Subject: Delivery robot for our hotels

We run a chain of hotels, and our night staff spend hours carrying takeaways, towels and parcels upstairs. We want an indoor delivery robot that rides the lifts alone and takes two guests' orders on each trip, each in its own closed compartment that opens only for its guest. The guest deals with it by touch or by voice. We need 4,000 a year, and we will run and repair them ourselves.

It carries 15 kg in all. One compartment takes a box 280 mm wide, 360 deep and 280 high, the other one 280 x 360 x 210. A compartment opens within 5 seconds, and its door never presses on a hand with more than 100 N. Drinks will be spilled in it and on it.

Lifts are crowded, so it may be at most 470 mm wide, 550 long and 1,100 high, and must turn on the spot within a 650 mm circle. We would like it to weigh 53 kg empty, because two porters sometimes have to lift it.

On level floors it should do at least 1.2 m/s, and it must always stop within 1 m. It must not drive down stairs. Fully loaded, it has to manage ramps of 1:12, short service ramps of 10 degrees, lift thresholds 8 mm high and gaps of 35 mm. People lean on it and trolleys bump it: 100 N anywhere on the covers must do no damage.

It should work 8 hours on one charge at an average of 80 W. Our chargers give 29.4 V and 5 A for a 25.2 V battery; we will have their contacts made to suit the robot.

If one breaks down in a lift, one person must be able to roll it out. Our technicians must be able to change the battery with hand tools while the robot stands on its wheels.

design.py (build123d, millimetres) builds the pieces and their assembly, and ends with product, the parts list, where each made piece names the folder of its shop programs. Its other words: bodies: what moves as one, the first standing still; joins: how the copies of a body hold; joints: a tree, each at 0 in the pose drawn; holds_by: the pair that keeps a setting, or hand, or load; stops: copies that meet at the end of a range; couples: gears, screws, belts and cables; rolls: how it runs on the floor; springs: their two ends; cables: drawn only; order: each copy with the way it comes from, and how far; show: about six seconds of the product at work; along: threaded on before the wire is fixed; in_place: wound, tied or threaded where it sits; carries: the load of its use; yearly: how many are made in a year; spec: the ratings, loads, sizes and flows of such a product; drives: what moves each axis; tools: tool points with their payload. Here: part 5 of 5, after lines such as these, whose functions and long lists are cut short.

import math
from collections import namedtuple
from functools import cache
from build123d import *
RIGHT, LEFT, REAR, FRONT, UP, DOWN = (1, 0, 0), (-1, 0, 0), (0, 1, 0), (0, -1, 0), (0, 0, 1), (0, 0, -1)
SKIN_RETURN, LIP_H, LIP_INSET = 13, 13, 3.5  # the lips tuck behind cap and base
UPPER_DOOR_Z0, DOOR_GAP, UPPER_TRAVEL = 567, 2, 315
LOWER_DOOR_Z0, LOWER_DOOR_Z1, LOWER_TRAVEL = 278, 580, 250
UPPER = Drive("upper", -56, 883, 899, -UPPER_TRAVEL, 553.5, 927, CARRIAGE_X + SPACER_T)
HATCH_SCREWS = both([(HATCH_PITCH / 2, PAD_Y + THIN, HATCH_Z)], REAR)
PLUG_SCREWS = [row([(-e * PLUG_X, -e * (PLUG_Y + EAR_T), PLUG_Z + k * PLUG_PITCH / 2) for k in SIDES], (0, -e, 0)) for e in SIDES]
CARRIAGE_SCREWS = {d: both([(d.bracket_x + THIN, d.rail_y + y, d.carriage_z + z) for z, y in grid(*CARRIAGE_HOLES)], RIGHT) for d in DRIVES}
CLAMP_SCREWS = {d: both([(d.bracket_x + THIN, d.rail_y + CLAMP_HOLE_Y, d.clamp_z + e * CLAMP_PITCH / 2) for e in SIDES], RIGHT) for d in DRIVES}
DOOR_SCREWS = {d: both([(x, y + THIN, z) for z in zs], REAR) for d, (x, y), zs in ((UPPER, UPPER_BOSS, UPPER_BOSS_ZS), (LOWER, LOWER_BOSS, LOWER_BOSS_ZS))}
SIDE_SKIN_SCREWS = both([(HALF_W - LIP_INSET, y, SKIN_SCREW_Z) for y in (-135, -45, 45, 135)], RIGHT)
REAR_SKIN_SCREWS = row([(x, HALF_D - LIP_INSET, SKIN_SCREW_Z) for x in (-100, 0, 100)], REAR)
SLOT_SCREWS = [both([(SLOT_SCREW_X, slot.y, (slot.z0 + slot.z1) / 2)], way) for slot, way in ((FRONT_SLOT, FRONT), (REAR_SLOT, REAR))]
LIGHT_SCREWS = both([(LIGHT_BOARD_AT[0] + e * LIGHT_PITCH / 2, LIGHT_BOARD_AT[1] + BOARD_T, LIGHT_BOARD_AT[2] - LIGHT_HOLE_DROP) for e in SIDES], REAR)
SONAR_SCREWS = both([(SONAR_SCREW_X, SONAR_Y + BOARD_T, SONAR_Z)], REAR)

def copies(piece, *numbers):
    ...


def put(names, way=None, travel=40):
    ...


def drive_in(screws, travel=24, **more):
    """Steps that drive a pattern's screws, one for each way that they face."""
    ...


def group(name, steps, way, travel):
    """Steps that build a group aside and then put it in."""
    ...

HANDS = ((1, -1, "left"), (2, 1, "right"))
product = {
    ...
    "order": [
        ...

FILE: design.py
        *group("upper leaf", [put("Upper door-1"), put("@upper left bracket", REAR), put("@upper right bracket", REAR), *drive_in(DOOR_SCREWS[UPPER])], FRONT, 270),
        *drive_in(CARRIAGE_SCREWS[UPPER] + CLAMP_SCREWS[UPPER]),
        *[{"group": f"skin {n}", "steps": [put(f"Side skin-{n}"), put(f"Skin stiffener-{n}", (-s, 0, 0))]} for n, s, _ in HANDS],
        *[{"put": [f"@skin {n}"], "path": [[0, 0, -LIP_H], [s * 40, 0, 0]]} for n, s, _ in HANDS], {"put": ["Rear skin-1"], "path": [[0, 0, -LIP_H], [0, 90, 0]]},
        *drive_in(SIDE_SKIN_SCREWS + REAR_SKIN_SCREWS),
        *group("nose", [put("Front shell-1"), put(["Left lens-1", "Right lens-1"], REAR, 260), put([*copies("Light board", 1, 2), "Sonar-1", "Shell plug-1"], REAR, 260),
                        *drive_in(LIGHT_SCREWS + SONAR_SCREWS + PLUG_SCREWS[0]), put(["Stop button-1", "Stop head-1"], FRONT, 70), put("Stop nut-1", REAR, 230)], FRONT, 260),
        *drive_in(SLOT_SCREWS[0]),
        put("Battery-1", REAR, 340), *group("hatch", [put("Battery hatch-1"), put("Battery pad-2", FRONT)], REAR, 160), *drive_in(HATCH_SCREWS),
        *[{"group": f"contact {n}", "steps": [put(f"Charging bar-{n}"), put(copies("Bar stud", n, n + 2), REAR)]} for n in (1, 2)],
        *group("tail", [put("Rear shell-1"), put("@contact 1", REAR), put("@contact 2", REAR), put(copies("Bar nut", 1, 2, 3, 4), FRONT),
                        put(copies("Ring terminal", 1, 2), FRONT), put(copies("Wave washer", 1, 2), FRONT), put(copies("Bar nut", 5, 6), FRONT),
                        put(["Main switch-1", "Release switch-1"], REAR), put(["Switch nut-1", "Release nut-1", "Shell plug-2"], FRONT), *drive_in(PLUG_SCREWS[1])], REAR, 280),
        *drive_in(SLOT_SCREWS[1]),
    ],
    "show": [
        {"light": True, "seconds": 0.3}, {"move": {"roll": 500}, "seconds": 1.2},
        {"move": {"upper door": UPPER_TRAVEL}, "seconds": 2.5}, {"move": {"upper door": 0}, "seconds": 2.5},
        {"move": {"roll": 900}, "seconds": 1},
        {"move": {"lower door": LOWER_TRAVEL}, "seconds": 2}, {"move": {"lower door": 0}, "seconds": 2},
    ],
    "spec": {"size": [420, 490, 1000], "grams": 53000, "volts": 25.2, "watts": 80, "run_hours": 8},
}
